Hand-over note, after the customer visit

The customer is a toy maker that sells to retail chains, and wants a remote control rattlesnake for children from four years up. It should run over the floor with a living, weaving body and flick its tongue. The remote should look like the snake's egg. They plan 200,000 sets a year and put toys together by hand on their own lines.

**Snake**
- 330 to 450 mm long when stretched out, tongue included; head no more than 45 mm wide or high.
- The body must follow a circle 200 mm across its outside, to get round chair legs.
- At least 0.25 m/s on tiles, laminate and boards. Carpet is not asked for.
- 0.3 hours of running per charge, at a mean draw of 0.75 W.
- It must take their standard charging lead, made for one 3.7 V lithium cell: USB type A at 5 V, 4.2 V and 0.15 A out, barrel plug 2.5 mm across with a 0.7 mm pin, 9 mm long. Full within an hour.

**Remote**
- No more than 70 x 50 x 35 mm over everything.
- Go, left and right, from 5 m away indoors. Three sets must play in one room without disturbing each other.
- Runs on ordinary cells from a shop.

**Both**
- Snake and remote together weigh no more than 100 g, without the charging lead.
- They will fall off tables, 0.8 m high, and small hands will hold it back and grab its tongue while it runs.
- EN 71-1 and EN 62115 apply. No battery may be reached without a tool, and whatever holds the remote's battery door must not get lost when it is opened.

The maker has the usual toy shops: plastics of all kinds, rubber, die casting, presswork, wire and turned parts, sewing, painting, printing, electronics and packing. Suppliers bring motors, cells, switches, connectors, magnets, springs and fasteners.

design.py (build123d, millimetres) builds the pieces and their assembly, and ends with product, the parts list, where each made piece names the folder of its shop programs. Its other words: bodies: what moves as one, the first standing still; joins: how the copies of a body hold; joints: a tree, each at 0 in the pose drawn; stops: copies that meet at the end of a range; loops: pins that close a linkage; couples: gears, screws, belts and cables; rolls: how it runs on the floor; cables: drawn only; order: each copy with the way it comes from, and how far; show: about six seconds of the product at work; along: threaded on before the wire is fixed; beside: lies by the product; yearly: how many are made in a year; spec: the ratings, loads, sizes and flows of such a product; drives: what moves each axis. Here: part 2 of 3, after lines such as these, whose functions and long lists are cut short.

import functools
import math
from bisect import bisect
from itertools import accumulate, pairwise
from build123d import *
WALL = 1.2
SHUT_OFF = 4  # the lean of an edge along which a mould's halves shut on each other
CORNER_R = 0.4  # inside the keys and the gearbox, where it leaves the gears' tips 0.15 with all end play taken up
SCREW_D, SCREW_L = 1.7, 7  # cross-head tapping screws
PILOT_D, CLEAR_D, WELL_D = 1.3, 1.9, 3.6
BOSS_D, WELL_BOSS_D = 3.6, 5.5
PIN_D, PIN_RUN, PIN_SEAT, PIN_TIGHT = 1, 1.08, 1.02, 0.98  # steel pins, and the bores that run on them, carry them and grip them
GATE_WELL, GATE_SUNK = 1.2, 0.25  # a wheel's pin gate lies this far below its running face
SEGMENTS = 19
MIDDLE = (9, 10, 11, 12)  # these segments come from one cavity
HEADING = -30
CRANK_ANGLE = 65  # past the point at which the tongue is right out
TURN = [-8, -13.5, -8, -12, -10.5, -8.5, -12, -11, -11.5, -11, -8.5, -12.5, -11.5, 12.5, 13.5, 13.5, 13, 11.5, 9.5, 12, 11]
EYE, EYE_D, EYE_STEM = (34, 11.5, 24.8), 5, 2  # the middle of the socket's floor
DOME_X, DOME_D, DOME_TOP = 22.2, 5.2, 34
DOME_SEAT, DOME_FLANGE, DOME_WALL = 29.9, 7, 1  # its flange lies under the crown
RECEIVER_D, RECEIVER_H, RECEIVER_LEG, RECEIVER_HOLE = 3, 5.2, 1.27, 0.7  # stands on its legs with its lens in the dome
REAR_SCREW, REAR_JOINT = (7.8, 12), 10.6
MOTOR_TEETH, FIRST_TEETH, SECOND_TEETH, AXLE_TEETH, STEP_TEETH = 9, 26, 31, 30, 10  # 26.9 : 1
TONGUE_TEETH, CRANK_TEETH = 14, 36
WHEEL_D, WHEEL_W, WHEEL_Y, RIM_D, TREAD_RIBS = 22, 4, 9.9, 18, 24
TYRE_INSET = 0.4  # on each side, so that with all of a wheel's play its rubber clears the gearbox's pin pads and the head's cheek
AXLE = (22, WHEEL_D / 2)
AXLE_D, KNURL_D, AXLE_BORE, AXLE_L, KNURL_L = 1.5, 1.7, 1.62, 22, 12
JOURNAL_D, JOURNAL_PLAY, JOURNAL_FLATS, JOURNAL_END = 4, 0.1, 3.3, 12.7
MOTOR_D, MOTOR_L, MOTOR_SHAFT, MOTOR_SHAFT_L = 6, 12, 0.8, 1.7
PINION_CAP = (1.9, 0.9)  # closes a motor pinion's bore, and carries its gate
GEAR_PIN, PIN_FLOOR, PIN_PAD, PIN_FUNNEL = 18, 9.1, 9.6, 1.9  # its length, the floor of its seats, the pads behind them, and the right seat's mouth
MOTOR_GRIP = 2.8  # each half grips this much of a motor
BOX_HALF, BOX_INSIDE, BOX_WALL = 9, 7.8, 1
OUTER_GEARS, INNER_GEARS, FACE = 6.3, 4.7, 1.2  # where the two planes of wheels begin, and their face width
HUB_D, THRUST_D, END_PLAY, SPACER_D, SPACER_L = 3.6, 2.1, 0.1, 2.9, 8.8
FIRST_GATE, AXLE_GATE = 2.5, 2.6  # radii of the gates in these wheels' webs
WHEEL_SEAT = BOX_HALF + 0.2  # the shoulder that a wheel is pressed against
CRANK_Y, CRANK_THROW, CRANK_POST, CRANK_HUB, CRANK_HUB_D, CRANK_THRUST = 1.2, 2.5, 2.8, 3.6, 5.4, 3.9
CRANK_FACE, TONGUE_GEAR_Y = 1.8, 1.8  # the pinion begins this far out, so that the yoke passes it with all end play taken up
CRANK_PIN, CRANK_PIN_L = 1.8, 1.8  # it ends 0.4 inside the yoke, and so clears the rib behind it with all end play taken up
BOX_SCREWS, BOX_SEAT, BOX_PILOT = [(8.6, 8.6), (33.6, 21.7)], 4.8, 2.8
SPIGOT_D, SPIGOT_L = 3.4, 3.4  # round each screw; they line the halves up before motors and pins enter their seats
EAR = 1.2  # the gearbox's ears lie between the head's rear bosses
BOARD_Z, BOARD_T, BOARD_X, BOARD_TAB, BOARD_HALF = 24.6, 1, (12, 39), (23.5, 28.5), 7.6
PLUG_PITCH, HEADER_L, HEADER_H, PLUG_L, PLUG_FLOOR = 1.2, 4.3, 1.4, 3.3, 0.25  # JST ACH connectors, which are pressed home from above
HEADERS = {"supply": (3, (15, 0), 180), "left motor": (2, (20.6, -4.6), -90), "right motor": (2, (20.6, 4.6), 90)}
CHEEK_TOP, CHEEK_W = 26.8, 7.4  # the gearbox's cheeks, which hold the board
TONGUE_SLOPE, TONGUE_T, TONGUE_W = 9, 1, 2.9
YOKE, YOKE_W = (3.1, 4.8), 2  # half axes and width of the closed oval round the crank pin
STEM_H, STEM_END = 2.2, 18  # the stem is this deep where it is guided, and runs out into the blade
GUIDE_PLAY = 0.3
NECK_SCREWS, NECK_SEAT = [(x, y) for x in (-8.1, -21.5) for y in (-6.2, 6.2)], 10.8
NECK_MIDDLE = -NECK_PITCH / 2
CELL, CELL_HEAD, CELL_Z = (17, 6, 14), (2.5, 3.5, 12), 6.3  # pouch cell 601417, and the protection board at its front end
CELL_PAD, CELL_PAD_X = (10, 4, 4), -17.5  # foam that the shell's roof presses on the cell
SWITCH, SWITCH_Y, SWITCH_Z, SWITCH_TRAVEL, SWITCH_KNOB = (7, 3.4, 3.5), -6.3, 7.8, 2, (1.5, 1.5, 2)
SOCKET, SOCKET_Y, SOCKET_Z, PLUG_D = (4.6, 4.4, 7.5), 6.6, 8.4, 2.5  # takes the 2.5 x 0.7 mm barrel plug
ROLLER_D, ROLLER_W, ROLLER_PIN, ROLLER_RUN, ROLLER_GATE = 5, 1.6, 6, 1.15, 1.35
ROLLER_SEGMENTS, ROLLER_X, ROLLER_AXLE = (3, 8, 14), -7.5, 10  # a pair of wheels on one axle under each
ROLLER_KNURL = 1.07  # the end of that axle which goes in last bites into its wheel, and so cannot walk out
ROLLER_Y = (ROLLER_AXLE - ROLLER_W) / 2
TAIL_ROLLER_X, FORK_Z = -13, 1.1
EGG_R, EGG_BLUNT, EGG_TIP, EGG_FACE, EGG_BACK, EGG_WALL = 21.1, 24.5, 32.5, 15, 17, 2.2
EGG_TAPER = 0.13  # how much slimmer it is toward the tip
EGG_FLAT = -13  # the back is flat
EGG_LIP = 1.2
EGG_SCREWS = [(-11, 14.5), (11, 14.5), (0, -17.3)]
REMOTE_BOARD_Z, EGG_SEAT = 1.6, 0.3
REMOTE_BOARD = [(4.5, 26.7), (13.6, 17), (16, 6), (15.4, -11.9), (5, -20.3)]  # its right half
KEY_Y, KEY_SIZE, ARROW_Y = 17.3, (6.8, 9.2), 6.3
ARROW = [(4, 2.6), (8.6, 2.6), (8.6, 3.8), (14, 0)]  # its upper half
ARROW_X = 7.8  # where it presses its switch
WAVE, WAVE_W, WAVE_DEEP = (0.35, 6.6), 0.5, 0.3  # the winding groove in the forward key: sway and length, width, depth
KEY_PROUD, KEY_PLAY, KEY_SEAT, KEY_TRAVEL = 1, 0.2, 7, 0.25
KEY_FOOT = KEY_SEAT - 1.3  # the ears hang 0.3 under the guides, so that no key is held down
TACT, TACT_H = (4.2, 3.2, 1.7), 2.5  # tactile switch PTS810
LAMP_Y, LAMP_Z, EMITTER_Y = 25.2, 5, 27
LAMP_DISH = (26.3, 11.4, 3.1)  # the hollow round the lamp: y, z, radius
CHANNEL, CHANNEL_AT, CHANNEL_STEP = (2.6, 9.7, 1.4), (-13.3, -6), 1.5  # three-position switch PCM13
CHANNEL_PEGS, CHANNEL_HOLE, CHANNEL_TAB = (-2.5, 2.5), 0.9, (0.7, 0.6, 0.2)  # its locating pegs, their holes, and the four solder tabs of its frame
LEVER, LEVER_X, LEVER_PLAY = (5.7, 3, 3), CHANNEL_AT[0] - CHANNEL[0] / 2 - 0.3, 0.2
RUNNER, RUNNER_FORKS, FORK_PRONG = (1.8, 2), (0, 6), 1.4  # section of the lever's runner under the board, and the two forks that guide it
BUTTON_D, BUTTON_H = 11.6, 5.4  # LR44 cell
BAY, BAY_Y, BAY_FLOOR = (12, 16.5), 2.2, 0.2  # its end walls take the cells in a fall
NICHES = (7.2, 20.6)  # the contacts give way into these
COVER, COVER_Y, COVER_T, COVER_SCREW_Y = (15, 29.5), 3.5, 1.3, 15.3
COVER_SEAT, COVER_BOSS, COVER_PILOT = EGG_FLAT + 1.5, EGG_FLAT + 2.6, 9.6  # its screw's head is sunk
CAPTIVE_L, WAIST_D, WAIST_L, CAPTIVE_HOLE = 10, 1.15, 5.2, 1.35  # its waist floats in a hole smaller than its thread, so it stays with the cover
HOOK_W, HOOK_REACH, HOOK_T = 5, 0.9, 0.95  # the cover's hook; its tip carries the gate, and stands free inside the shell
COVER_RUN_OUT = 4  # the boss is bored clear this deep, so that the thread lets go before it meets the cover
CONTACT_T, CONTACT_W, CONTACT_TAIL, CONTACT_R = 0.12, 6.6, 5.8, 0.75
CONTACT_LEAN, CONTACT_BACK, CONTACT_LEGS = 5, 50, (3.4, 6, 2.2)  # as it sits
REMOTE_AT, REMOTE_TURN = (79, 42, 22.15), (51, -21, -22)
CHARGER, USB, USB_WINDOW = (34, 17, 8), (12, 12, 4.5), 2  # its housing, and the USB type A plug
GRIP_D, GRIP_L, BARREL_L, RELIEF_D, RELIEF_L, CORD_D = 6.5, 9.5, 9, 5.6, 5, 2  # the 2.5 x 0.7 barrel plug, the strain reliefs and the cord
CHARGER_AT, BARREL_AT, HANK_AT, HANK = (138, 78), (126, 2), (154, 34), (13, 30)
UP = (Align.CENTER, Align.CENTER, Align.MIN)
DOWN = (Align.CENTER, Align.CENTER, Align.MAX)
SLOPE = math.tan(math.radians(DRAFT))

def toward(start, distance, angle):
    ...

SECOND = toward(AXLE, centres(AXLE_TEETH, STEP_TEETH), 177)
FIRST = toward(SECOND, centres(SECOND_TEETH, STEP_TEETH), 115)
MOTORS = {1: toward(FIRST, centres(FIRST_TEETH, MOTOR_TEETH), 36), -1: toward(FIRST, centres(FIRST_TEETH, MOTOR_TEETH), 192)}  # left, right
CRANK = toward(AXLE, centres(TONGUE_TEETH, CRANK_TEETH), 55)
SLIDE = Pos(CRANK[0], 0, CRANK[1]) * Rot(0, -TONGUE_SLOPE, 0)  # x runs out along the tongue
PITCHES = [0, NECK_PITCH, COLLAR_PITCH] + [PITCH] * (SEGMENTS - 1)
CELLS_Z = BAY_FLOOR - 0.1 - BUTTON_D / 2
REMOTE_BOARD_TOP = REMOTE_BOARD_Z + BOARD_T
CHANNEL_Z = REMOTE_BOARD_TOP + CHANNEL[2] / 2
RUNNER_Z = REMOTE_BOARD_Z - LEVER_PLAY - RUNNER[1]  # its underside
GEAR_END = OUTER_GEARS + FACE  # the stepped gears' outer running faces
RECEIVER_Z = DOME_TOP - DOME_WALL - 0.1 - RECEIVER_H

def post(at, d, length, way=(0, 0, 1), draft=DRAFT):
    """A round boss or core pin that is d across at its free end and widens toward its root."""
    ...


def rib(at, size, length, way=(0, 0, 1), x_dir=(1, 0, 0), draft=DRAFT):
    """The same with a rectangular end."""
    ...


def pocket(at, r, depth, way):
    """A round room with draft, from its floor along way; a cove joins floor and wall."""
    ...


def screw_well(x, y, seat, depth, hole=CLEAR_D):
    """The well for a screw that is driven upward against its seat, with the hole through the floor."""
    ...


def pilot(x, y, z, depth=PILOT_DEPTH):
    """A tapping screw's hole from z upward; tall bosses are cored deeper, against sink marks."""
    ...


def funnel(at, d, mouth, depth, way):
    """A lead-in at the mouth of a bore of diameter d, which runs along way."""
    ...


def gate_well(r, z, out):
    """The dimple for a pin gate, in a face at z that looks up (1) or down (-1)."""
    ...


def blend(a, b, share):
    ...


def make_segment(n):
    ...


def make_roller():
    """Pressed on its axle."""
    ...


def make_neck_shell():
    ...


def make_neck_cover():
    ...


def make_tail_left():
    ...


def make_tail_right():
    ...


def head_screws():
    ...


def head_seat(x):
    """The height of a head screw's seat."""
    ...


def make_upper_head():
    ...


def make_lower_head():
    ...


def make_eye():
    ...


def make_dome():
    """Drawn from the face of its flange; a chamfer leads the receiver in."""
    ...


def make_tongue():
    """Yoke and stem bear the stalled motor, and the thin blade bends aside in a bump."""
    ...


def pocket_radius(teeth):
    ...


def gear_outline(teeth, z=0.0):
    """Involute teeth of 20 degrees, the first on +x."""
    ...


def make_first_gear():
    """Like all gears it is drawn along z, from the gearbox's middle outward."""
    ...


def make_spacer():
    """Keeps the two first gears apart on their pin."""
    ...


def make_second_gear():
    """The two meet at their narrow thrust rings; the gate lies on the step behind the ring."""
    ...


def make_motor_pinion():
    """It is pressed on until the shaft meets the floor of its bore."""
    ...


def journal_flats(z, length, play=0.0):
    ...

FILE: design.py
def make_axle_gear():
    """Its journal runs in the gearbox wall, and the wheel is pressed on two flats."""
    with BuildPart() as gear:
        extrude(gear_outline(AXLE_TEETH, OUTER_GEARS), FACE, dir=(0, 0, 1))
        with Locations((0, 0, OUTER_GEARS + FACE)):
            Cylinder(JOURNAL_D / 2 + 0.8, BOX_INSIDE - END_PLAY - OUTER_GEARS - FACE, align=UP)
            Cylinder(JOURNAL_D / 2, WHEEL_SEAT - OUTER_GEARS - FACE, align=UP)
        add(journal_flats(WHEEL_SEAT, JOURNAL_END - WHEEL_SEAT))
        chamfer(gear.edges().group_by(Axis.Z)[-1], 0.3)
        Hole(AXLE_BORE / 2)
        add(gate_well(AXLE_GATE, OUTER_GEARS, -1), mode=Mode.SUBTRACT)
    return gear.part


def axle_profile():
    """Radius and z: the knurled end grips the left gear and the tongue's pinion, and the right gear runs on the plain end."""
    step = AXLE_L / 2 - KNURL_L
    return [(0, -AXLE_L / 2), (AXLE_D / 2 - 0.15, -AXLE_L / 2), (AXLE_D / 2, 0.15 - AXLE_L / 2), (AXLE_D / 2, step - 0.3), (KNURL_D / 2, step),
            (KNURL_D / 2, AXLE_L / 2 - 0.2), (KNURL_D / 2 - 0.2, AXLE_L / 2), (0, AXLE_L / 2)]


def make_axle():
    with BuildPart() as axle:
        with BuildSketch(Plane.XZ):
            Polygon(*axle_profile(), align=None)
        revolve(axis=Axis.Z)
    return axle.part


def make_tongue_gear():
    with BuildPart() as gear:
        extrude(gear_outline(TONGUE_TEETH, TONGUE_GEAR_Y), FACE + 1, dir=(0, 0, 1))
        Hole(AXLE_BORE / 2)
    return gear.part


def make_crank_gear():
    """It runs between the shoulder of its post and the tongue's yoke; the gate lies on the step behind its thrust ring."""
    with BuildPart() as gear:
        extrude(gear_outline(CRANK_TEETH, CRANK_Y), CRANK_FACE, dir=(0, 0, 1))
        with Locations((0, 0, CRANK_Y)):
            Cylinder(CRANK_HUB_D / 2, CRANK_HUB - GATE_SUNK, align=UP)
            Cylinder(CRANK_THRUST / 2, CRANK_HUB, align=UP)
        with Locations((CRANK_THROW, 0, CRANK_Y)):
            Cylinder(CRANK_PIN / 2, CRANK_PIN_L, align=DOWN)
        chamfer(gear.edges().group_by(Axis.Z)[0], 0.2)
        Hole(CRANK_POST / 2 + 0.05)
    return gear.part


def make_wheel():
    """A dished hub with a ridge round its rim that keeps the tyre on."""
    r, inner, outer, middle, hub = RIM_D / 2, WHEEL_Y + TYRE_INSET, WHEEL_Y + WHEEL_W, WHEEL_Y + WHEEL_W / 2, JOURNAL_D / 2 + 1.1
    with BuildPart() as wheel:
        with BuildSketch(Plane.XZ):
            Polygon((0, WHEEL_SEAT), (hub, WHEEL_SEAT), (hub + 0.1, outer - WALL), (r - WALL - 0.1, outer - WALL), (r - WALL, inner), (r, inner),
                    (r, middle - 0.6), (r + 0.4, middle), (r, middle + 0.6), (r, outer), (0, outer), align=None)
        revolve(axis=Axis.Z)
        add(journal_flats(WHEEL_SEAT, JOURNAL_END - WHEEL_SEAT + 0.15, -0.08), mode=Mode.SUBTRACT)
    return wheel.part


def make_tyre():
    r, inner, outer, middle = RIM_D / 2 - 0.25, WHEEL_Y + TYRE_INSET, WHEEL_Y + WHEEL_W - TYRE_INSET, WHEEL_Y + WHEEL_W / 2
    with BuildPart() as tyre:
        with BuildSketch(Plane.XZ) as section:
            Polygon((r, inner), (WHEEL_D / 2, inner), (WHEEL_D / 2, outer), (r, outer), (r, middle + 0.6), (r + 0.4, middle), (r, middle - 0.6), align=None)
            chamfer(section.vertices().group_by(Axis.X)[-1], 0.3)
        revolve(axis=Axis.Z)
        with BuildSketch(Plane.XY.offset(inner)):
            with PolarLocations(WHEEL_D / 2 + 0.1, TREAD_RIBS, 180 / TREAD_RIBS):
                Circle(0.6)
        extrude(amount=WHEEL_W, mode=Mode.SUBTRACT)
    return tyre.part


def gear_pockets():
    return [(AXLE, pocket_radius(AXLE_TEETH)), (SECOND, pocket_radius(SECOND_TEETH)), (FIRST, pocket_radius(FIRST_TEETH)),
            (CRANK, pocket_radius(CRANK_TEETH) + 0.15)]


def lead_slot(side):
    """Where the leads of the other side's motor leave this half: start and angle."""
    return MOTORS[-side], 80 if side < 0 else 125


def lead_way(side, grow=0.0):
    start, angle = lead_slot(side)
    (x, z), (along, up) = toward(start, 3, angle), toward((0, 0), 1, angle)
    return rib((x, side * (MOTOR_L / 2 - 0.1 - grow), z), (4.6 + 2 * grow, 2.6 + 2 * grow), 4, (0, side, 0), (along, 0, up), SHUT_OFF)


def board_cheek(side):
    """The cheek that takes the board's tab. It widens toward the seam, as the core that forms the board's bed shuts along its edges."""
    return rib((sum(BOARD_TAB) / 2, side * BOX_HALF, CHEEK_TOP - 2.6), (CHEEK_W, 5.2), BOX_HALF, (0, -side, 0), draft=SHUT_OFF)


def board_bed(side, grow=0.0):
    """The room for the board, between the cheek and the gearbox's middle."""
    return rib((sum(BOARD_TAB) / 2, side * (BOX_INSIDE + grow), BOARD_Z + 1.9), (CHEEK_W + 1.6, 4 + 2 * grow), BOX_HALF, (0, -side, 0))


def joint_room(grow=0.0):
    """Under the board, for the receiver's solder joints."""
    size = Vector(2 * RECEIVER_LEG + 1.6, 2.4, 1.9) + Vector(2, 2, 2) * grow
    return Solid.make_box(*size, Plane(Vector(DOME_X, 0, BOARD_Z) - size / 2))


def yoke_rib():
    """In the right half it backs the yoke over its whole stroke; its root is rounded into the floor."""
    crest, foot = YOKE_W / 2 + 0.15, BOX_WALL / 2 + 2 * CORNER_R
    root = BOX_WALL / 2 + (BOX_INSIDE - crest) * SLOPE
    half = [(-crest, BOX_WALL / 2), (-BOX_INSIDE, root), (-BOX_INSIDE, foot), (-BOX_INSIDE - 0.4, foot)]
    with BuildPart() as web:
        with BuildSketch(Plane.YZ) as section:
            Polygon(*half, *[(y, -z) for y, z in reversed(half)], align=None)
            fillet(section.vertices().group_by(Axis.X)[1].sort_by(Axis.Y)[1:3], CORNER_R)
        extrude(amount=gear_pockets()[-1][1] + 0.2, both=True)
    return SLIDE * Pos(0, 0, 0.9) * web.part


def gearbox_half(side):
    """The left (1) or right (-1) half: a shell that follows the gears, with a cradle for one end of each motor."""
    inward, outward = (0, -side, 0), (0, side, 0)
    at = lambda centre, y: (centre[0], side * y, centre[1])
    with BuildPart() as box:
        add([post(at(centre, BOX_HALF), 2 * (r + BOX_WALL), BOX_HALF, inward) for centre, r in gear_pockets()])
        add([post(at(centre, BOX_HALF), MOTOR_D + 2 * BOX_WALL, BOX_HALF, inward) for centre in MOTORS.values()])
        add([post(at(centre, BOX_HALF), WELL_BOSS_D, BOX_HALF, inward) for centre in BOX_SCREWS])
        with BuildSketch(Plane.XZ):
            Polygon(AXLE, CRANK, MOTORS[1], FIRST, MOTORS[-1], BOX_SCREWS[0], SECOND, align=None)
        extrude(amount=BOX_HALF, dir=outward)
        tab = sum(BOARD_TAB) / 2
        add(board_cheek(side))
        add(board_bed(side), mode=Mode.SUBTRACT)
        add(rib((REAR_SCREW[0], side * (REAR_SCREW[1] + 1.2), REAR_JOINT + EAR / 2), (BOSS_D + 0.6, EAR - 0.06), REAR_SCREW[1] + 1.2, inward))  # forked ear
        with BuildSketch(Plane.XY.offset(REAR_JOINT + EAR / 2)):
            with Locations((REAR_SCREW[0], side * (REAR_SCREW[1] + 1))):
                SlotCenterToCenter(2, CLEAR_D, rotation=90)
        extrude(amount=EAR, both=True, mode=Mode.SUBTRACT)
        add([pocket(at(centre, BOX_INSIDE), r - BOX_WALL * (centre == CRANK), BOX_INSIDE + 1, inward) for centre, r in gear_pockets()], mode=Mode.SUBTRACT)
        crank_depth, window = CRANK_Y + CRANK_FACE + 0.4, blend(MOTORS[1], CRANK, 1 / 3)
        add(pocket(at(CRANK, crank_depth), gear_pockets()[-1][1], crank_depth + 1, inward), mode=Mode.SUBTRACT)
        add(post(at(window, crank_depth), 4, crank_depth + 1, inward), mode=Mode.SUBTRACT)  # the crank runs too close to the motor for a wall
        for hand, centre in MOTORS.items():
            seat = MOTOR_L / 2 + 0.2 * (hand != side)  # the shaft's end locates the motor; the other end has room
            add(post(at(centre, seat), MOTOR_D - 0.05, MOTOR_L, inward, 0), mode=Mode.SUBTRACT)
            add(post(at(centre, seat - MOTOR_GRIP), MOTOR_D + 0.06, MOTOR_L / 2, inward), mode=Mode.SUBTRACT)
            add(post(at(centre, BOX_INSIDE), MOTOR_D - 1.6, 3, inward), mode=Mode.SUBTRACT)
            add(funnel(at(centre, 0), MOTOR_D, MOTOR_D + 0.6, 0.5, outward), mode=Mode.SUBTRACT)
        add(post(at(MOTORS[side], 1), PINION_CAP[0] + 0.7, BOX_HALF, outward, 0), mode=Mode.SUBTRACT)
        add(lead_way(side), mode=Mode.SUBTRACT)
        add(post(at(AXLE, 1), JOURNAL_D + JOURNAL_PLAY, BOX_HALF, outward, 0), mode=Mode.SUBTRACT)
        add(funnel(at(AXLE, BOX_INSIDE), JOURNAL_D + JOURNAL_PLAY, JOURNAL_D + 0.5, 0.2, outward), mode=Mode.SUBTRACT)
        for centre in (FIRST, SECOND):  # a pin leans 0.3 at most in its close seat in the left half, and the right half's funnel catches 0.5
            face = GEAR_END + END_PLAY
            add(post(at(centre, face), SPACER_D, PIN_PAD - face, outward, 0))
            add(post(at(centre, face), PIN_SEAT, PIN_FLOOR - face, outward, 0), mode=Mode.SUBTRACT)
            add(funnel(at(centre, face), PIN_SEAT, *((PIN_D + 0.3, 0.15) if side > 0 else (PIN_FUNNEL, 0.5)), outward), mode=Mode.SUBTRACT)
        add(joint_room(), mode=Mode.SUBTRACT)
        with Locations((tab, side * BOX_HALF, BOARD_Z)):  # open upward: the board lifts out of the closed gearbox
            Box(BOARD_TAB[1] - BOARD_TAB[0] + 0.3, 4, 3, align=UP, mode=Mode.SUBTRACT)
        with Locations(SLIDE * Pos(pocket_radius(CRANK_TEETH) + 1.5, 0, (TONGUE_T - STEM_H) / 2)):  # the tongue's guide
            Box(6, YOKE_W + GUIDE_PLAY - 0.1, STEM_H + GUIDE_PLAY, mode=Mode.SUBTRACT)
        if side > 0:
            add(post(at(CRANK, CRANK_Y + CRANK_HUB + END_PLAY), CRANK_THRUST - 0.1, BOX_INSIDE - CRANK_Y - CRANK_HUB, outward))
            add(post(at(CRANK, CRANK_Y + END_PLAY), CRANK_POST - 0.07, CRANK_HUB + 0.1, outward, 0.5))
            for centre in BOX_SCREWS:
                add([post(at(centre, 0.4 - SPIGOT_L), SPIGOT_D - 0.05, SPIGOT_L - 0.4, outward, 0.5),
                     funnel(at(centre, 0.4 - SPIGOT_L), SPIGOT_D - 0.65, SPIGOT_D - 0.05, 0.4, inward)])
                add(post(at(centre, BOX_PILOT + 0.1), PILOT_D - 0.05, BOX_HALF, inward, 0.6), mode=Mode.SUBTRACT)
                add(post(at(centre, BOX_PILOT), WELL_D, BOX_HALF - BOX_PILOT + 0.1, outward), mode=Mode.SUBTRACT)
        else:
            add(yoke_rib())
            for centre in BOX_SCREWS:
                add([post(at(centre, SPIGOT_L), SPIGOT_D + 0.03, SPIGOT_L, inward, 0.5), funnel(at(centre, 0), SPIGOT_D, SPIGOT_D + 0.6, 0.35, outward)],
                    mode=Mode.SUBTRACT)
                add(post(at(centre, 1), CLEAR_D, BOX_SEAT, outward, 0), mode=Mode.SUBTRACT)
                add(post(at(centre, BOX_SEAT), WELL_D, BOX_HALF - BOX_SEAT + 0.1, outward), mode=Mode.SUBTRACT)
    return box.part


def make_gearbox_left():
    return gearbox_half(1)


def make_gearbox_right():
    return gearbox_half(-1)


def head_board_outline():
    """Corners about the middle of the board, with a tab to each side."""
    middle = sum(BOARD_X) / 2
    half = [(BOARD_X[0], BOARD_HALF), (BOARD_TAB[0], BOARD_HALF), (BOARD_TAB[0], BOX_HALF), (BOARD_TAB[1], BOX_HALF), (BOARD_TAB[1], BOARD_HALF),
            (BOARD_X[1] - 1.5, BOARD_HALF), (BOARD_X[1], BOARD_HALF - 1.5)]
    return [(x - middle, y) for x, y in half] + [(x - middle, -y) for x, y in reversed(half)]


def receiver_holes():
    """About the middle of the board."""
    return [(DOME_X - sum(BOARD_X) / 2 + k * RECEIVER_LEG, 0) for k in (-1, 0, 1)]


def make_head_board():
    with BuildPart() as board:
        with BuildSketch():
            Polygon(*head_board_outline()[::-1], align=None)
            with Locations(*receiver_holes()):
                Circle(RECEIVER_HOLE / 2, mode=Mode.SUBTRACT)
        extrude(amount=BOARD_T)
    return board.part


# ---------------------------------------------------------------- Remote


def egg_plan(by, z, share=1.0):
    """The egg's outline, less `by` all round."""
    points = []
    for k in range(12):
        along, across = -math.cos(math.pi * k / 6), math.sin(math.pi * k / 6)
        reach = (EGG_TIP + EGG_BLUNT) / 2 - by
        points.append(Vector((EGG_R - by) * across * (1 - EGG_TAPER * along) * share, (reach * along + (EGG_TIP - EGG_BLUNT) / 2) * share, z))
    return Face(Wire([Edge.make_spline(points, periodic=True, parameters=list(range(13)))]))


@functools.cache
def egg_half(side, by=0.0):
    """The face (1) or the back (-1): the outline shrinks as on a flattened egg; `by` takes a wall off it."""
    depth = (EGG_FACE if side > 0 else EGG_BACK) - by
    last = math.radians(87) if side > 0 else math.asin((-EGG_FLAT - by) / depth)
    turns = [last * k / 6 for k in range(7)]
    return Solid.make_loft([egg_plan(by, side * depth * math.sin(turn), math.cos(turn) * (1 - 0.01 * math.sin(turn))).outer_wire() for turn in turns])


def key_outline(which, grow, z):
    """The left (-1), forward (0) or right (1) key from above."""
    with BuildSketch(Plane.XY.offset(z)) as outline:
        if which:
            corners = [(which * x, ARROW_Y + y) for x, y in ARROW + [(x, -y) for x, y in ARROW[-2::-1]]]
            Polygon(*corners[::-which], align=None)
            if grow:
                offset(amount=grow, kind=Kind.INTERSECTION)
            across = sorted(outline.vertices(), key=lambda v: (round(abs(v.X), 2), abs(v.Y - ARROW_Y)))
            fillet(across[:2], 1.4 + grow)
            fillet(across[4:], 0.35 + grow)
        else:
            with Locations((0, KEY_Y)):
                RectangleRounded(KEY_SIZE[0] + 2 * grow, KEY_SIZE[1] + 2 * grow, 2 + grow)
    return outline.sketch.face()


def key_place(which):
    return (which * ARROW_X, ARROW_Y if which else KEY_Y)


def key_prism(which, grow, z, height):
    """A key's outline drawn up or down from z, with draft."""
    return Solid.make_loft([key_outline(which, grow, z).outer_wire(), key_outline(which, grow - abs(height) * SLOPE, z + height).outer_wire()], ruled=True)


def remote_key(which):
    """A hollow cap with two ears that catch under its guide, and a web that presses the switch."""
    x, y = key_place(which)
    foot, press = KEY_FOOT, REMOTE_BOARD_TOP + TACT_H
    size = (3.4, 2 * ARROW[0][1] - 2) if which else (KEY_SIZE[0] - 2.2, KEY_SIZE[1] - 2.2)
    with BuildPart() as key:
        add(key_prism(which, 0, foot, 12))
        add(egg_half(1, -KEY_PROUD), mode=Mode.INTERSECT)
        with Locations((x - which * 1.3, y, foot)):
            Box(*((2.4, 2 * ARROW[0][1] + 2) if which else (KEY_SIZE[0] + 2, 3)), 1, align=UP)
        with BuildPart(mode=Mode.SUBTRACT) as pockets:
            for way in (1, -1):
                centre = (x + way * 1.65, y) if which else (x, y + way * 2.05)
                add(rib((*centre, foot + 10), (1.9, size[1] - 0.5) if which else (size[0] - 0.3, 2.7), 11, (0, 0, -1)))
            add(egg_half(1, WALL - KEY_PROUD), mode=Mode.INTERSECT)
            fillet(pockets.edges().filter_by(lambda edge: edge.center().Z > foot), CORNER_R)
        with Locations((x, y, press)):
            Box(*((1.1, 2.4) if which else (2.4, 1.1)), foot - press, align=UP)
    return key.part


def make_forward_key():
    sway, length = WAVE
    with BuildPart() as key:
        add(remote_key(0))
        with BuildPart(mode=Mode.SUBTRACT):
            with BuildSketch(Plane.XY.offset(KEY_SEAT)):
                with BuildLine():
                    for k in range(4):
                        y = KEY_Y + length * (k / 4 - 0.5)
                        SagittaArc((0, y), (0, y + length / 4), sway * (-1) ** k)
                    offset(amount=WAVE_W / 2)
                make_face()
            extrude(amount=EGG_FACE)
            add(egg_half(1, WAVE_DEEP - KEY_PROUD), mode=Mode.SUBTRACT)
    return key.part


def make_left_key():
    return remote_key(-1)


def make_right_key():
    return remote_key(1)


def emitter_seat(grow=0.0):
    """Holds a 5 mm lamp between the shells, with a recess for its flange."""
    return [post((0, EMITTER_Y, 0), 5.2 + 2 * grow, 8, (0, 1, 0), 0), post((0, EMITTER_Y - 0.5, 0), 6.1 + 2 * grow, 1.6, (0, 1, 0), 0)]


def lever_notch(grow=0.0):
    top = CHANNEL_Z + LEVER[2] / 2 + LEVER_PLAY + grow
    return rib((-EGG_R + 1, CHANNEL_AT[1], top), (10, LEVER[1] + 2 * (CHANNEL_STEP + LEVER_PLAY + grow)), 6, (0, 0, -1), draft=SHUT_OFF)


def lever_forks():
    """Two ribs on the back's wall, each with a notch and a lead-in for the lever's runner."""
    middle, half, lead_in, length = LEVER_X - RUNNER[0] / 2, (RUNNER[0] + LEVER_PLAY) / 2, 0.4, 8
    with BuildPart() as forks:
        add([rib((middle + half + FORK_PRONG - length / 2, CHANNEL_AT[1] + y, EGG_LIP), (length, WALL), 12, (0, 0, -1)) for y in RUNNER_FORKS])
        add(egg_half(-1, EGG_WALL / 2).fuse(Solid.extrude(egg_plan(EGG_WALL - 0.3, -0.1), (0, 0, 2 * EGG_LIP))), mode=Mode.INTERSECT)
        with BuildSketch(Plane.XZ):
            cheek = [(half, RUNNER_Z - LEVER_PLAY), (half, EGG_LIP - lead_in), (half + lead_in, EGG_LIP + lead_in)]
            Polygon(*[(middle + x, z) for x, z in cheek], *[(middle - x, z) for x, z in reversed(cheek)], align=None)
        extrude(amount=EGG_R, both=True, mode=Mode.SUBTRACT)
    return forks.part


def cell_room(z, length, wall=0.0):
    """The bay with its niches, from z toward the back."""
    bay, niches = (rib((0, BAY_Y, z), (size[0] + 2 * wall, size[1] + 2 * wall), length, (0, 0, -1)) for size in (BAY, NICHES))
    return bay.fuse(niches)


def make_egg_face():
    with BuildPart() as shell:
        add(egg_half(1))
        add(egg_half(1, EGG_WALL), mode=Mode.SUBTRACT)
        with BuildPart():
            add([post((x, y, REMOTE_BOARD_TOP), BOSS_D, 14) for x, y in EGG_SCREWS])
            for which in (-1, 0, 1):  # key guides
                add(key_prism(which, KEY_PLAY + 1.1, KEY_SEAT + 9, -9))
            add(egg_half(1, EGG_WALL / 2), mode=Mode.INTERSECT)
        extrude(egg_plan(EGG_WALL / 2, -1), 2.3, dir=(0, 0, 1), mode=Mode.SUBTRACT)  # rebate for the lip
        add([pilot(x, y, REMOTE_BOARD_TOP) for x, y in EGG_SCREWS], mode=Mode.SUBTRACT)
        add([key_prism(which, KEY_PLAY, KEY_SEAT - 1, 12) for which in (-1, 0, 1)], mode=Mode.SUBTRACT)
        add([post((0, LAMP_Y, LAMP_Z), 3.2, 8, draft=0), post((0, LAMP_Y, LAMP_Z + 1), 4, 3, (0, 0, -1), 0), *emitter_seat()], mode=Mode.SUBTRACT)
        add(lever_notch(), mode=Mode.SUBTRACT)
        with Locations((0, *LAMP_DISH[:2])):
            Sphere(LAMP_DISH[2], rotation=(0, 90, 0), mode=Mode.SUBTRACT)
    return shell.part


def make_egg_back():
    down, ledge, cover_end = (0, 0, -1), EGG_FLAT + COVER_T, COVER_Y - COVER[1] / 2
    with BuildPart() as shell:
        add(egg_half(-1))
        add(egg_half(-1, EGG_WALL), mode=Mode.SUBTRACT)
        extrude(egg_plan(EGG_WALL / 2 + 0.15, 0) - egg_plan(EGG_WALL - 0.05, 0), EGG_LIP, dir=(0, 0, 1))  # lip
        with Locations((0, EGG_TIP, 0)):
            Box(7, 8, 2, align=UP, mode=Mode.SUBTRACT)
        with BuildPart():
            add([post((x, y, 0), WELL_BOSS_D, 14, down) for x, y in EGG_SCREWS])
            add(cell_room(0, 13, WALL))
            add(post((0, COVER_SCREW_Y, 0), BOSS_D + 0.4, -COVER_BOSS, down))
            add(post((0, COVER_SCREW_Y, COVER_BOSS + 1.2), WELL_BOSS_D + 2.4, 3, down))
            with BuildSketch(Plane.XY.offset(EGG_FLAT)):
                with Locations((0, COVER_Y + 0.7)):
                    RectangleRounded(COVER[0] + 2, COVER[1] + 0.6, 4)
            extrude(amount=COVER_T + 1.2)
            add(egg_half(-1, EGG_WALL / 2), mode=Mode.INTERSECT)
        add([post((x, y, REMOTE_BOARD_Z), WELL_BOSS_D - 0.05, REMOTE_BOARD_Z + 0.1, down) for x, y in EGG_SCREWS])
        add(cell_room(BAY_FLOOR + 1, 1.3, WALL - 0.025))
        with BuildPart():  # a saddle fills the notch under the channel lever, which is thus guided on both sides
            extrude(egg_plan(0.2, -0.1) - egg_plan(EGG_WALL - 0.05, -0.1), CHANNEL_Z - LEVER[2] / 2 - LEVER_PLAY + 0.1, dir=(0, 0, 1))
            add(lever_notch(-LEVER_PLAY), mode=Mode.INTERSECT)
        add(lever_forks())
        with BuildSketch(Plane.XY.offset(ledge)):
            with Locations((0, COVER_Y)):
                RectangleRounded(COVER[0] + 0.3, COVER[1] + 0.3, 3.6)
        extrude(amount=-3, mode=Mode.SUBTRACT)
        with BuildSketch(Plane.XY.offset(COVER_BOSS)):  # room for the cover's boss
            with Locations((0, COVER_SCREW_Y - 2)):
                SlotCenterToCenter(4, WELL_BOSS_D + 0.4, rotation=90)
        extrude(amount=-2, mode=Mode.SUBTRACT)
        add(cell_room(BAY_FLOOR, 14), mode=Mode.SUBTRACT)
        back = CONTACT_REACH + CONTACT_T / 2 + 0.02
        for way in (1, -1):  # a window leads each contact in, and its outer edge backs the strip
            with BuildSketch(Plane.YZ):
                corners = [(back - 2, -1), (back, -1), (back, 0.4), (back + 0.6, 1.3), (back - 2, 1.3)]
                Polygon(*[(BAY_Y + way * y, BAY_FLOOR + z) for y, z in corners[::way]], align=None)
            extrude(amount=NICHES[0] / 2, both=True, mode=Mode.SUBTRACT)
        with Locations((0, cover_end - 0.15, ledge - 1)):  # window for the cover's hook
            Box(5.4, 2.1, 3.4, align=(Align.CENTER, Align.MIN, Align.MIN), mode=Mode.SUBTRACT)
        add([pilot(0, COVER_SCREW_Y, COVER_BOSS + COVER_RUN_OUT, COVER_PILOT - COVER_RUN_OUT), *emitter_seat()], mode=Mode.SUBTRACT)
        add(post((0, COVER_SCREW_Y, COVER_BOSS + COVER_RUN_OUT), CLEAR_D, COVER_RUN_OUT + 0.5, down), mode=Mode.SUBTRACT)
        add([screw_well(x, y, EGG_SEAT, 15) for x, y in EGG_SCREWS], mode=Mode.SUBTRACT)
    return shell.part

def make_battery_cover():
    end, hook = COVER_Y - COVER[1] / 2, EGG_FLAT + EGG_WALL + 0.1
    with BuildPart() as cover:
        with BuildSketch(Plane.XY.offset(EGG_FLAT)):
            with Locations((0, COVER_Y)):
                RectangleRounded(*COVER, 3.5)
        extrude(amount=COVER_T)
        add(post((0, COVER_SCREW_Y, COVER_BOSS), WELL_BOSS_D, 2, (0, 0, -1)))
        add(screw_well(0, COVER_SCREW_Y, COVER_SEAT, 2, CAPTIVE_HOLE), mode=Mode.SUBTRACT)
        with BuildSketch(Plane.YZ):
            Polygon((end, EGG_FLAT + 1), (end + 1, EGG_FLAT + 1), (end + 1, hook), (end + 0.4, hook + HOOK_T), (end - HOOK_REACH, hook + HOOK_T),
                    (end - HOOK_REACH, hook + 0.1), (end, hook), align=None)
        extrude(amount=HOOK_W / 2, both=True)
    return cover.part


def remote_board_outline():
    """The left edge is notched for the channel lever."""
    left = [(-x, y) for x, y in reversed(REMOTE_BOARD)]
    floor, y, half = CHANNEL_AT[0] - CHANNEL[0] / 2 - 0.1, CHANNEL_AT[1], LEVER[1] / 2 + CHANNEL_STEP + LEVER_PLAY
    return REMOTE_BOARD + left[:2] + [(left[1][0], y - half - 0.8), (floor, y - half), (floor, y + half), (left[2][0], y + half + 1.2)] + left[2:]


def contact_line():
    """The strip's middle line as y and z, from its tail in the board: straight, leaning on the cells, and back again as a lead-in."""
    points = [(0, 0), (0, -CONTACT_LEGS[0])]
    points.append(toward(points[-1], CONTACT_LEGS[1], CONTACT_LEAN - 90))
    points.append(toward(points[-1], CONTACT_LEGS[2], CONTACT_LEAN - CONTACT_BACK - 90))
    return points


CONTACT_TOP = REMOTE_BOARD_TOP + 0.9
CONTACT_SHOULDER = CONTACT_TOP - REMOTE_BOARD_Z
CONTACT_REACH = 1.5 * BUTTON_H + contact_line()[2][0] - CONTACT_T / 3  # from the middle of the bay to each tail
CONTACT_SLOT = (CONTACT_TAIL + 0.3, 0.6)
# Plus, on the cells' cans, and minus, on their caps. Each strip lies on its slot's outer wall, so that play in the slot can only add force
CONTACT_PADS = [(0, BAY_Y + way * (CONTACT_REACH + CONTACT_T / 2 + 0.03 - CONTACT_SLOT[1] / 2)) for way in (-1, 1)]


def remote_board_holes():
    """x, y and diameter of the holes for the screws, the lamps' legs and the channel switch's pegs."""
    legs = [(side * 1.27, y, 0.9) for y in (LAMP_Y, EMITTER_Y - 5) for side in (1, -1)]
    return [(x, y, 2.2) for x, y in EGG_SCREWS] + legs + [(CHANNEL_AT[0], CHANNEL_AT[1] + y, CHANNEL_HOLE) for y in CHANNEL_PEGS]


def make_remote_board():
    with BuildPart() as board:
        with BuildSketch():
            Polygon(*remote_board_outline()[::-1], align=None)
            for x, y, d in remote_board_holes():
                with Locations((x, y)):
                    Circle(d / 2, mode=Mode.SUBTRACT)
            with Locations(*CONTACT_PADS):
                SlotOverall(*CONTACT_SLOT, mode=Mode.SUBTRACT)
        extrude(amount=BOARD_T)
    return board.part


def make_contact():
    with BuildPart() as contact:
        with BuildSketch(Plane.YZ):
            with BuildLine():
                FilletPolyline(*contact_line(), radius=CONTACT_R + CONTACT_T / 2)
            trace(line_width=CONTACT_T)
        extrude(amount=CONTACT_W / 2, both=True)
        with Locations(*[(side * (CONTACT_TAIL + CONTACT_W) / 2, 0, 0) for side in (1, -1)]):
            Box(CONTACT_W, 2, 2 * CONTACT_SHOULDER, mode=Mode.SUBTRACT)
    return contact.part


LEVER_STEM = (1.5, 1.3, 0.8)


def make_channel_lever():
    """Drawn along z, from the switch outward. Its runner keeps it on, and takes the finger's leverage off the switch's stem."""
    foot, (first, last) = RUNNER_Z - CHANNEL_Z, RUNNER_FORKS
    with BuildPart() as lever:
        add(rib((0, 0, LEVER[0]), (LEVER[2] - 0.15, LEVER[1] - 0.15), LEVER[0], (0, 0, -1)))
        fillet(lever.edges().group_by(Axis.Z)[-1], 0.5)
        Box(-foot, LEVER[1] - 0.2, RUNNER[0], align=(Align.MAX, Align.CENTER, Align.MIN))
        with Locations((foot + RUNNER[1] / 2, (first + last) / 2, 0)):
            Box(RUNNER[1], last - first + WALL + 2 * CHANNEL_STEP, RUNNER[0], align=UP)
        Box(LEVER_STEM[2] - 0.04, LEVER_STEM[1] - 0.04, 2 * 2.5, mode=Mode.SUBTRACT)
    return lever.part


# ---------------------------------------------------------------- Bought parts


def tapping_screw(length, waist=()):
    with BuildPart() as screw:
        with BuildSketch(Plane.XZ):
            with BuildLine():
                Polyline((1.1, 1.4), (0, 1.4), (0, -length), (0.15, -length), (SCREW_D / 2, 1.4 - length), *(waist or [(SCREW_D / 2, 0)]), (1.6, 0), (1.6, 0.8))
                RadiusArc((1.6, 0.8), (1.1, 1.4), -0.9)
            make_face()
        revolve(axis=Axis.Z)
        with Locations((0, 0, 1.4)):
            for angle in (0, 90):
                Box(1.7, 0.4, 1.4, rotation=(0, 0, angle), mode=Mode.SUBTRACT)
    return screw.part


def make_screw():
    return tapping_screw(SCREW_L)


def make_captive_screw():
    return tapping_screw(CAPTIVE_L, [(SCREW_D / 2, -WAIST_L), (WAIST_D / 2, -WAIST_L), (WAIST_D / 2, 0)])


def make_pin(length):
    with BuildPart() as pin:
        Cylinder(PIN_D / 2, length, align=UP)
        chamfer(pin.edges().filter_by(GeomType.CIRCLE), 0.1)
    return pin.part


def make_roller_axle():
    with BuildPart() as axle:
        add(make_pin(ROLLER_AXLE))
        with Locations((0, 0, ROLLER_AXLE - 0.1)):
            Cylinder(ROLLER_KNURL / 2, ROLLER_W - 0.2, align=DOWN)
    return axle.part


def make_motor_can():
    with BuildPart() as can:
        Cylinder(MOTOR_D / 2, MOTOR_L)
        chamfer(can.edges().filter_by(GeomType.CIRCLE), 0.2)
        with Locations((0, 0, 1 - MOTOR_L / 2)):
            Cylinder(MOTOR_SHAFT / 2 + 0.02, MOTOR_L, align=UP, mode=Mode.SUBTRACT)
    return can.part


def make_motor_rotor():
    with BuildPart() as rotor:
        with Locations((0, 0, 1.05 - MOTOR_L / 2)):
            Cylinder(MOTOR_SHAFT / 2, MOTOR_L + MOTOR_SHAFT_L - 1.05, align=UP)
    return rotor.part


def make_pouch_cell():
    """Drawn about the middle of the whole pack."""
    with BuildPart() as cell:
        with Locations((-CELL_HEAD[0] / 2, 0, 0)):
            Box(*CELL, align=UP)
        fillet(cell.edges().filter_by(Axis.X), 1.2)
        with Locations((CELL[0] / 2, 0, CELL[2] / 2)):
            Box(*CELL_HEAD)
    return cell.part


def make_cell_pad():
    with BuildPart() as pad:
        Box(*CELL_PAD, align=UP)
    return pad.part


def make_receiver():
    """Its legs are cut off under the board."""
    with BuildPart() as receiver:
        Cylinder(RECEIVER_D / 2, RECEIVER_H, align=UP)
        fillet(receiver.edges().group_by(Axis.Z)[-1], RECEIVER_D / 2 - 0.05)
        with GridLocations(RECEIVER_LEG, 0, 3, 1):
            Box(0.4, 0.4, RECEIVER_Z - BOARD_Z + 0.4, align=DOWN)
    return receiver.part


def plug_width(poles):
    return poles * PLUG_PITCH + 0.6


def make_header(poles):
    """JST ACH header, drawn like its plug with the wires toward +x."""
    with BuildPart() as header:
        Box(HEADER_L, plug_width(poles) + 1.2, HEADER_H, align=UP)
        with Locations((0, 0, PLUG_FLOOR)):
            Box(PLUG_L - 0.04, plug_width(poles) - 0.04, HEADER_H, align=UP, mode=Mode.SUBTRACT)
            with Locations((HEADER_L / 2, 0, 0)):
                Box(2, plug_width(poles) - 0.8, HEADER_H, align=UP, mode=Mode.SUBTRACT)
    return header.part


def make_plug(poles):
    with BuildPart() as plug:
        with Locations((0, 0, PLUG_FLOOR)):
            Box(PLUG_L, plug_width(poles), HEADER_H - PLUG_FLOOR, align=UP)
        chamfer(plug.edges().group_by(Axis.Z)[0], 0.15)
    return plug.part


def strain_relief(x, way):
    """A ribbed sleeve round the cord, from x along the x axis."""
    sleeve = post((x, 0, 0), CORD_D + 1.2, RELIEF_L, (way, 0, 0), 0)
    return sleeve.fuse(*[post((x + way * (0.8 + 1.7 * k), 0, 0), RELIEF_D - 0.6 * k, 0.8, (way, 0, 0), 0) for k in range(3)])


def make_charger():
    """Drawn with its USB plug toward +x."""
    with BuildPart() as charger:
        Box(*CHARGER)
        fillet(charger.edges().filter_by(Axis.X), 1.5)
        add(strain_relief(-CHARGER[0] / 2, -1))
        with Locations(((CHARGER[0] + USB[0] - 0.4) / 2, 0, -1)):  # carries the four contacts
            Box(USB[0] - 0.4, USB[1] - 0.7, 1.8)
    return charger.part


def make_usb_shell():
    """USB type A, 12 x 4.5."""
    with BuildPart() as shell:
        with Locations(((CHARGER[0] + USB[0]) / 2, 0, 0)):
            Box(*USB)
            Box(USB[0], USB[1] - 0.6, USB[2] - 0.6, mode=Mode.SUBTRACT)
            with Locations((-1.5, 0, 0)):
                with GridLocations(4.2, 5, 2, 2):
                    Box(USB_WINDOW, USB_WINDOW + 0.4, USB[2], mode=Mode.SUBTRACT)
    return shell.part


def make_plug_grip():
    """Drawn with its barrel toward +x."""
    with BuildPart() as grip:
        Cylinder(GRIP_D / 2, GRIP_L, rotation=(0, 90, 0))
        fillet(grip.edges().filter_by(GeomType.CIRCLE), 0.5)
        add(strain_relief(-GRIP_L / 2, -1))
    return grip.part


def make_barrel():
    """DC plug 2.5 x 0.7."""
    with BuildPart() as barrel:
        with BuildSketch(Plane.YZ.offset(GRIP_L / 2)):
            Circle(PLUG_D / 2)
            Circle(0.35, mode=Mode.SUBTRACT)
        extrude(amount=BARREL_L)
    return barrel.part


SWITCH_TAGS = (-2.5, 0, 2.5)  # run, common, charge
SOCKET_TAGS = (-1.6, 1.6)  # sleeve, pin
TAG = (0.6, 0.4, 2)


def make_power_switch():
    with BuildPart() as switch:
        Box(*SWITCH, align=UP)
        Box(SWITCH_KNOB[0] + SWITCH_TRAVEL, SWITCH_KNOB[1] + 0.1, 1.05, align=UP, mode=Mode.SUBTRACT)
        with Locations((0, 0, 0.4)):
            Box(SWITCH_KNOB[0] + SWITCH_TRAVEL + 1.2, SWITCH_KNOB[1] + 1.1, 1.1, align=UP, mode=Mode.SUBTRACT)
        with Locations(*[(x, 0, SWITCH[2]) for x in SWITCH_TAGS]):
            Box(*TAG, align=UP)
    return switch.part


def make_power_slider():
    with BuildPart() as slider:
        with Locations((0, 0, 0.45)):
            Box(SWITCH_KNOB[0] + 1, SWITCH_KNOB[1] + 1, 1, align=UP)
            Box(*SWITCH_KNOB[:2], SWITCH_KNOB[2] + 0.45, align=DOWN)
    return slider.part


def make_socket():
    with BuildPart() as socket:
        Box(*SOCKET, align=UP)
        Cylinder(PLUG_D / 2 + 0.1, SOCKET[2] - 1, align=UP, mode=Mode.SUBTRACT)
        with Locations((0, 0, 1)):
            Cylinder(0.325, SOCKET[2] - 1.5, align=UP)
        with Locations(*[(x, -0.8, SOCKET[2]) for x in SOCKET_TAGS]):
            Box(*TAG, align=UP)
    return socket.part


def make_tact_base():
    with BuildPart() as base:
        Box(*TACT, align=UP)
        with Locations((0, 0, 0.6)):
            Cylinder(1.15, TACT[2], align=UP, mode=Mode.SUBTRACT)
    return base.part


def make_tact_button():
    with BuildPart() as button:
        with Locations((0, 0, TACT_H)):
            Cylinder(1.1, TACT_H - 0.6 - KEY_TRAVEL, align=DOWN)
    return button.part


def make_channel_switch():
    with BuildPart() as switch:
        Box(*CHANNEL)
        with Locations((-CHANNEL[0] / 2, 0, 0)):
            Box(0.8, LEVER_STEM[1] + 2 * CHANNEL_STEP, LEVER_STEM[2] + 0.1, mode=Mode.SUBTRACT)
        with Locations((0.9 - CHANNEL[0] / 2, 0, 0)):
            Box(1, LEVER_STEM[1] + 2 * CHANNEL_STEP + 1.2, LEVER_STEM[2] + 0.1, mode=Mode.SUBTRACT)
        with Locations((0, 0, -CHANNEL[2] / 2)):
            with Locations(*[(0, y) for y in CHANNEL_PEGS]):
                Cylinder(CHANNEL_HOLE / 2 - 0.05, 0.5, align=DOWN)
            with GridLocations(CHANNEL[0] - CHANNEL_TAB[0] + 0.2, CHANNEL[1] + CHANNEL_TAB[1] - 0.1, 2, 2):
                Box(*CHANNEL_TAB, align=UP)
    return switch.part


def make_channel_slider():
    with BuildPart() as slider:
        with Locations((0.9 - CHANNEL[0] / 2, 0, 0)):
            Box(0.9, LEVER_STEM[1] + 1, LEVER_STEM[2])
            Box(LEVER_STEM[0] + 0.9, *LEVER_STEM[1:], align=(Align.MAX, Align.CENTER, Align.CENTER))
    return slider.part


def led(d, height, leg, bent=0.0):
    """A round lamp on its flange; the legs may be bent toward -y at their ends."""
    with BuildPart() as lamp:
        Cylinder(d / 2, height, align=UP)
        fillet(lamp.edges().group_by(Axis.Z)[-1], d / 2 - 0.05)
        Cylinder(d / 2 + 0.4, 1, align=UP)
        with Locations((-1.27, 0, 0), (1.27, 0, 0)):
            Box(0.5, 0.5, leg, align=DOWN)
        if bent:
            with Locations((-1.27, 0, 0.25 - leg), (1.27, 0, 0.25 - leg)):
                Box(0.5, bent, 0.5, align=(Align.CENTER, Align.MAX, Align.CENTER))
    return lamp.part


def make_lamp():
    return led(3, 5.2, LAMP_Z - REMOTE_BOARD_Z + 0.6)


def make_emitter():
    return led(5, 8.6, 5.25, REMOTE_BOARD_TOP + 0.6)


def make_button_cell():
    with BuildPart() as cell:
        Cylinder(BUTTON_D / 2, BUTTON_H - 0.4, align=UP)
        fillet(cell.edges().filter_by(GeomType.CIRCLE), 0.4)
        Cylinder(4.5, BUTTON_H, align=UP)
    return cell.part


# ---------------------------------------------------------------- Places

FRAMES = list(accumulate(zip(PITCHES, TURN), lambda ahead, link: ahead * Pos(-link[0], 0, 0) * Rot(0, 0, link[1]), initial=Rot(0, 0, HEADING)))
HEAD, NECK, TAIL = FRAMES[0], FRAMES[1], FRAMES[-1]
REMOTE = Pos(REMOTE_AT) * Rot(REMOTE_TURN)
PIN_OUT, PIN_UP = toward((0, 0), CRANK_THROW, CRANK_ANGLE)
TONGUE_AT = HEAD * SLIDE * Pos(PIN_OUT, 0, 0)
UPWARD = Rot(180, 0, 0)  # a screw that is driven from below
SIDES = {1: "left", -1: "right"}
KEYS = {0: "Forward", -1: "Left", 1: "Right"}


def on_axis(centre, side, phase=0.0):
    """A gear's place in the head: z runs outward on that side, and its first tooth points along the phase."""
    x, z = toward((0, 0), 1, phase)
    return HEAD * Plane((centre[0], 0, centre[1]), (x, 0, z), (0, side, 0)).location


def meshed(centre, phase, teeth, other, other_teeth):
    """The phase at which the other gear's gaps face this one's teeth."""
    line = math.degrees(math.atan2(other[1] - centre[1], other[0] - centre[0]))
    return line + 180 + 180 / other_teeth - (phase - line) * teeth / other_teeth


SECOND_PHASE = meshed(AXLE, 0, AXLE_TEETH, SECOND, STEP_TEETH)
FIRST_PHASE = meshed(SECOND, SECOND_PHASE, SECOND_TEETH, FIRST, STEP_TEETH)
MOTOR_PHASE = {side: meshed(FIRST, FIRST_PHASE, FIRST_TEETH, MOTORS[side], MOTOR_TEETH) for side in SIDES}
TONGUE_PHASE = meshed(CRANK, TONGUE_SLOPE + CRANK_ANGLE, CRANK_TEETH, AXLE, TONGUE_TEETH)
ROLLERS = [FRAMES[n + 1] * Pos(ROLLER_X, 0, ROLLER_D / 2) * Rot(-90, 0, 0) for n in ROLLER_SEGMENTS] + [TAIL * Pos(TAIL_ROLLER_X, 0, ROLLER_D / 2) * Rot(-90, 0, 0)]
ROLLER_PLACES = [place * Pos(0, 0, side * ROLLER_Y) * Rot(90 - 90 * side, 0, 0) for place in ROLLERS[:-1] for side in SIDES] + ROLLERS[-1:]
HEADER_PLACES = {name: Pos(*at, BOARD_Z + BOARD_T) * Rot(0, 0, turn) for name, (_, at, turn) in HEADERS.items()}  # in the head
CHARGER_PLACE, BARREL_PLACE = Pos(*CHARGER_AT, CHARGER[2] / 2) * Rot(0, 0, 90), Pos(*BARREL_AT, GRIP_D / 2) * Rot(0, 0, -90)
SWITCH_AT, SOCKET_AT = NECK * Pos(NECK_MIDDLE, SWITCH_Y, SWITCH_Z), NECK * Pos(NECK_MIDDLE, SOCKET_Y, SOCKET_Z)
CHANNEL_PLACE = REMOTE * Pos(*CHANNEL_AT, CHANNEL_Z)
TACT_PLACES = [REMOTE * Pos(*key_place(which), REMOTE_BOARD_TOP) for which in KEYS]
CONTACT_PLACES = [REMOTE * Pos(0, BAY_Y, CONTACT_TOP) * Rot(0, 0, turn) * Pos(0, -CONTACT_REACH, 0) for turn in (0, 180)]


def point(frame, *at):
    return list((frame * Pos(*at)).position)


def way(frame, *direction):
    return list((frame * Pos(*direction)).position - frame.position)


def segment_piece(n):
    return "Middle segment" if n in MIDDLE else f"Segment {n}"


def segment_copy(n):
    return f"{segment_piece(n)}-{MIDDLE.index(n) + 1 if n in MIDDLE else 1}"


if __name__ == "__main__":
    screw, gear_pin, roller_axle, roller = make_screw(), make_pin(GEAR_PIN), make_roller_axle(), make_roller()
    motor_header, motor_plug = make_header(HEADERS["left motor"][0]), make_plug(HEADERS["left motor"][0])
    eye, wheel, tyre, axle_gear, first_gear, second_gear = make_eye(), make_wheel(), make_tyre(), make_axle_gear(), make_first_gear(), make_second_gear()
    can, rotor, pinion = make_motor_can(), make_motor_rotor(), make_motor_pinion()
    tact_base, tact_button, contact, button_cell = make_tact_base(), make_tact_button(), make_contact(), make_button_cell()
    assembly = Compound(children=[
        HEAD * make_lower_head(),  # Lower head-1
        HEAD * make_upper_head(),  # Upper head-1
        *[HEAD * Pos(EYE[0], side * EYE[1], EYE[2]) * Rot(-90 * side, 0, 0) * eye for side in SIDES],  # Eye
        HEAD * Pos(DOME_X, 0, DOME_SEAT) * make_dome(),  # Receiver dome-1
        TONGUE_AT * make_tongue(),  # Tongue-1
        *[HEAD * Pos(x, y, head_seat(x)) * UPWARD * screw for x, y, _ in head_screws()],  # Head screw
        HEAD * make_gearbox_left(),  # Left gearbox half-1
        HEAD * make_gearbox_right(),  # Right gearbox half-1
        *[on_axis(centre, -1) * Pos(0, 0, BOX_SEAT) * screw for centre in BOX_SCREWS],  # Gearbox screw
        *[on_axis(centre, 1) * Pos(0, 0, -GEAR_PIN / 2) * gear_pin for centre in (FIRST, SECOND)],  # Gear pin
        *[on_axis(MOTORS[side], side) * can for side in SIDES],  # Motor can
        *[on_axis(MOTORS[side], side) * rotor for side in SIDES],  # Motor rotor
        *[on_axis(MOTORS[side], side, MOTOR_PHASE[side]) * pinion for side in SIDES],  # Motor pinion
        *[on_axis(FIRST, side, FIRST_PHASE) * first_gear for side in SIDES],  # First gear
        on_axis(FIRST, 1) * make_spacer(),  # Gear spacer-1
        *[on_axis(SECOND, side, SECOND_PHASE) * second_gear for side in SIDES],  # Second gear
        *[on_axis(AXLE, side) * axle_gear for side in SIDES],  # Axle gear
        on_axis(AXLE, 1) * make_axle(),  # Axle-1
        on_axis(AXLE, 1, TONGUE_PHASE) * make_tongue_gear(),  # Tongue gear-1
        on_axis(CRANK, 1, TONGUE_SLOPE + CRANK_ANGLE) * make_crank_gear(),  # Crank gear-1
        *[on_axis(AXLE, side) * wheel for side in SIDES],  # Wheel
        *[on_axis(AXLE, side) * tyre for side in SIDES],  # Tyre
        HEAD * Pos(sum(BOARD_X) / 2, 0, BOARD_Z) * make_head_board(),  # Head board-1
        HEAD * Pos(DOME_X, 0, RECEIVER_Z) * make_receiver(),  # Infrared receiver-1
        HEAD * HEADER_PLACES["supply"] * make_header(HEADERS["supply"][0]),  # Supply header-1
        HEAD * HEADER_PLACES["supply"] * make_plug(HEADERS["supply"][0]),  # Supply plug-1
        *[HEAD * HEADER_PLACES[f"{hand} motor"] * motor_header for hand in SIDES.values()],  # Motor header
        *[HEAD * HEADER_PLACES[f"{hand} motor"] * motor_plug for hand in SIDES.values()],  # Motor plug
        NECK * make_neck_shell(),  # Neck shell-1
        NECK * make_neck_cover(),  # Neck cover-1
        *[NECK * Pos(x, y, NECK_SEAT) * UPWARD * screw for x, y in NECK_SCREWS],  # Neck screw
        NECK * Pos(NECK_MIDDLE, 0, CELL_Z) * make_pouch_cell(),  # Lithium cell-1
        NECK * Pos(CELL_PAD_X, 0, CELL_Z + CELL[2]) * make_cell_pad(),  # Cell pad-1
        SWITCH_AT * make_power_switch(),  # Power switch-1
        SWITCH_AT * Pos(-SWITCH_TRAVEL / 2, 0, 0) * make_power_slider(),  # Power slider-1
        SOCKET_AT * make_socket(),  # Charging socket-1
        FRAMES[2] * make_segment(1),  # Segment 1-1
        FRAMES[3] * make_segment(2),  # Segment 2-1
        FRAMES[4] * make_segment(3),  # Segment 3-1
        FRAMES[5] * make_segment(4),  # Segment 4-1
        FRAMES[6] * make_segment(5),  # Segment 5-1
        FRAMES[7] * make_segment(6),  # Segment 6-1
        FRAMES[8] * make_segment(7),  # Segment 7-1
        FRAMES[9] * make_segment(8),  # Segment 8-1
        *[FRAMES[n + 1] * make_segment(MIDDLE[-1]) for n in MIDDLE],  # Middle segment
        FRAMES[14] * make_segment(13),  # Segment 13-1
        FRAMES[15] * make_segment(14),  # Segment 14-1
        FRAMES[16] * make_segment(15),  # Segment 15-1
        FRAMES[17] * make_segment(16),  # Segment 16-1
        FRAMES[18] * make_segment(17),  # Segment 17-1
        FRAMES[19] * make_segment(18),  # Segment 18-1
        FRAMES[20] * make_segment(19),  # Segment 19-1
        TAIL * make_tail_left(),  # Left tail half-1
        TAIL * make_tail_right(),  # Right tail half-1
        *[place * roller for place in ROLLER_PLACES],  # Support wheel
        *[place * Pos(0, 0, -ROLLER_AXLE / 2) * roller_axle for place in ROLLERS[:-1]],  # Wheel axle
        ROLLERS[-1] * Pos(0, 0, -ROLLER_PIN / 2) * make_pin(ROLLER_PIN),  # Wheel pin-1
        REMOTE * make_egg_face(),  # Egg face-1
        REMOTE * make_egg_back(),  # Egg back-1
        REMOTE * make_battery_cover(),  # Battery cover-1
        REMOTE * make_forward_key(),  # Forward key-1
        REMOTE * make_left_key(),  # Left key-1
        REMOTE * make_right_key(),  # Right key-1
        REMOTE * Pos(0, 0, REMOTE_BOARD_Z) * make_remote_board(),  # Remote board-1
        *[place * tact_base for place in TACT_PLACES],  # Key switch
        *[place * tact_button for place in TACT_PLACES],  # Key plunger
        CHANNEL_PLACE * make_channel_switch(),  # Channel switch-1
        CHANNEL_PLACE * make_channel_slider(),  # Channel slider-1
        REMOTE * Pos(LEVER_X, CHANNEL_AT[1], CHANNEL_Z) * Rot(0, -90, 0) * make_channel_lever(),  # Channel lever-1
        REMOTE * Pos(0, LAMP_Y, LAMP_Z) * make_lamp(),  # Signal lamp-1
        REMOTE * Pos(0, EMITTER_Y, 0) * Rot(-90, 0, 0) * make_emitter(),  # Infrared emitter-1
        *[place * contact for place in CONTACT_PLACES],  # Battery contact
        *[REMOTE * Pos(0, BAY_Y + (k - 1.5) * BUTTON_H, CELLS_Z) * Rot(-90, 0, 0) * button_cell for k in range(3)],  # Button cell
        *[REMOTE * Pos(x, y, EGG_SEAT) * UPWARD * screw for x, y in EGG_SCREWS],  # Egg screw
        REMOTE * Pos(0, COVER_SCREW_Y, COVER_SEAT) * UPWARD * make_captive_screw(),  # Cover screw-1
        CHARGER_PLACE * make_charger(),  # Charger-1
        CHARGER_PLACE * make_usb_shell(),  # USB plug-1
        BARREL_PLACE * make_plug_grip(),  # Charging plug-1
        BARREL_PLACE * make_barrel(),  # Plug barrel-1
    ])

# ---------------------------------------------------------------- The product

GREEN, WHITE, RED, BLACK, YELLOW = "#4cbb17 plastic", "white plastic", "#e8281e plastic", "black plastic", "#f2d21b plastic"
ACETAL, SCREW = "acetal (POM)", {"bought": f"TAPPING {SCREW_D}x{SCREW_L}"}
MOTOR = "coreless DC motor 612 with a short 0.8 mm shaft, 3.7 V, 18000 rpm, 0.35 A and 0.55 mN m at stall"
CHARGING_LEAD = "USB charging lead for one lithium cell, 5 V in, charger of 4.2 V 0.15 A in its USB type A plug, DC plug 2.5 x 0.7"
MADE = {
    "Lower head": ("ABS", GREEN), "Upper head": ("ABS", GREEN), "Eye": ("ABS", WHITE), "Receiver dome": ("PC", BLACK), "Tongue": ("PP", RED),
    "Left gearbox half": ("ABS", BLACK), "Right gearbox half": ("ABS", BLACK), "Axle": ("cold-heading steel C10C", "nickel"),
    **{gear: (ACETAL, WHITE) for gear in ("Motor pinion", "First gear", "Gear spacer", "Second gear", "Axle gear", "Tongue gear", "Crank gear")},
    "Wheel": ("ABS", BLACK), "Tyre": ("rubber NR", "black rubber"), "Support wheel": (ACETAL, BLACK),
    **{shell: ("ABS", GREEN) for shell in ("Neck shell", "Neck cover", *map(segment_piece, range(1, SEGMENTS + 1)), "Left tail half", "Right tail half")},
    **{shell: ("ABS", WHITE) for shell in ("Egg face", "Egg back", "Battery cover")},
    **{f"{key} key": ("ABS", RED) for key in KEYS.values()},
    "Channel lever": ("ABS", BLACK), "Battery contact": ("stainless spring steel 301", "nickel"), "Head board": ("FR4", "green"), "Remote board": ("FR4", "green"),
}
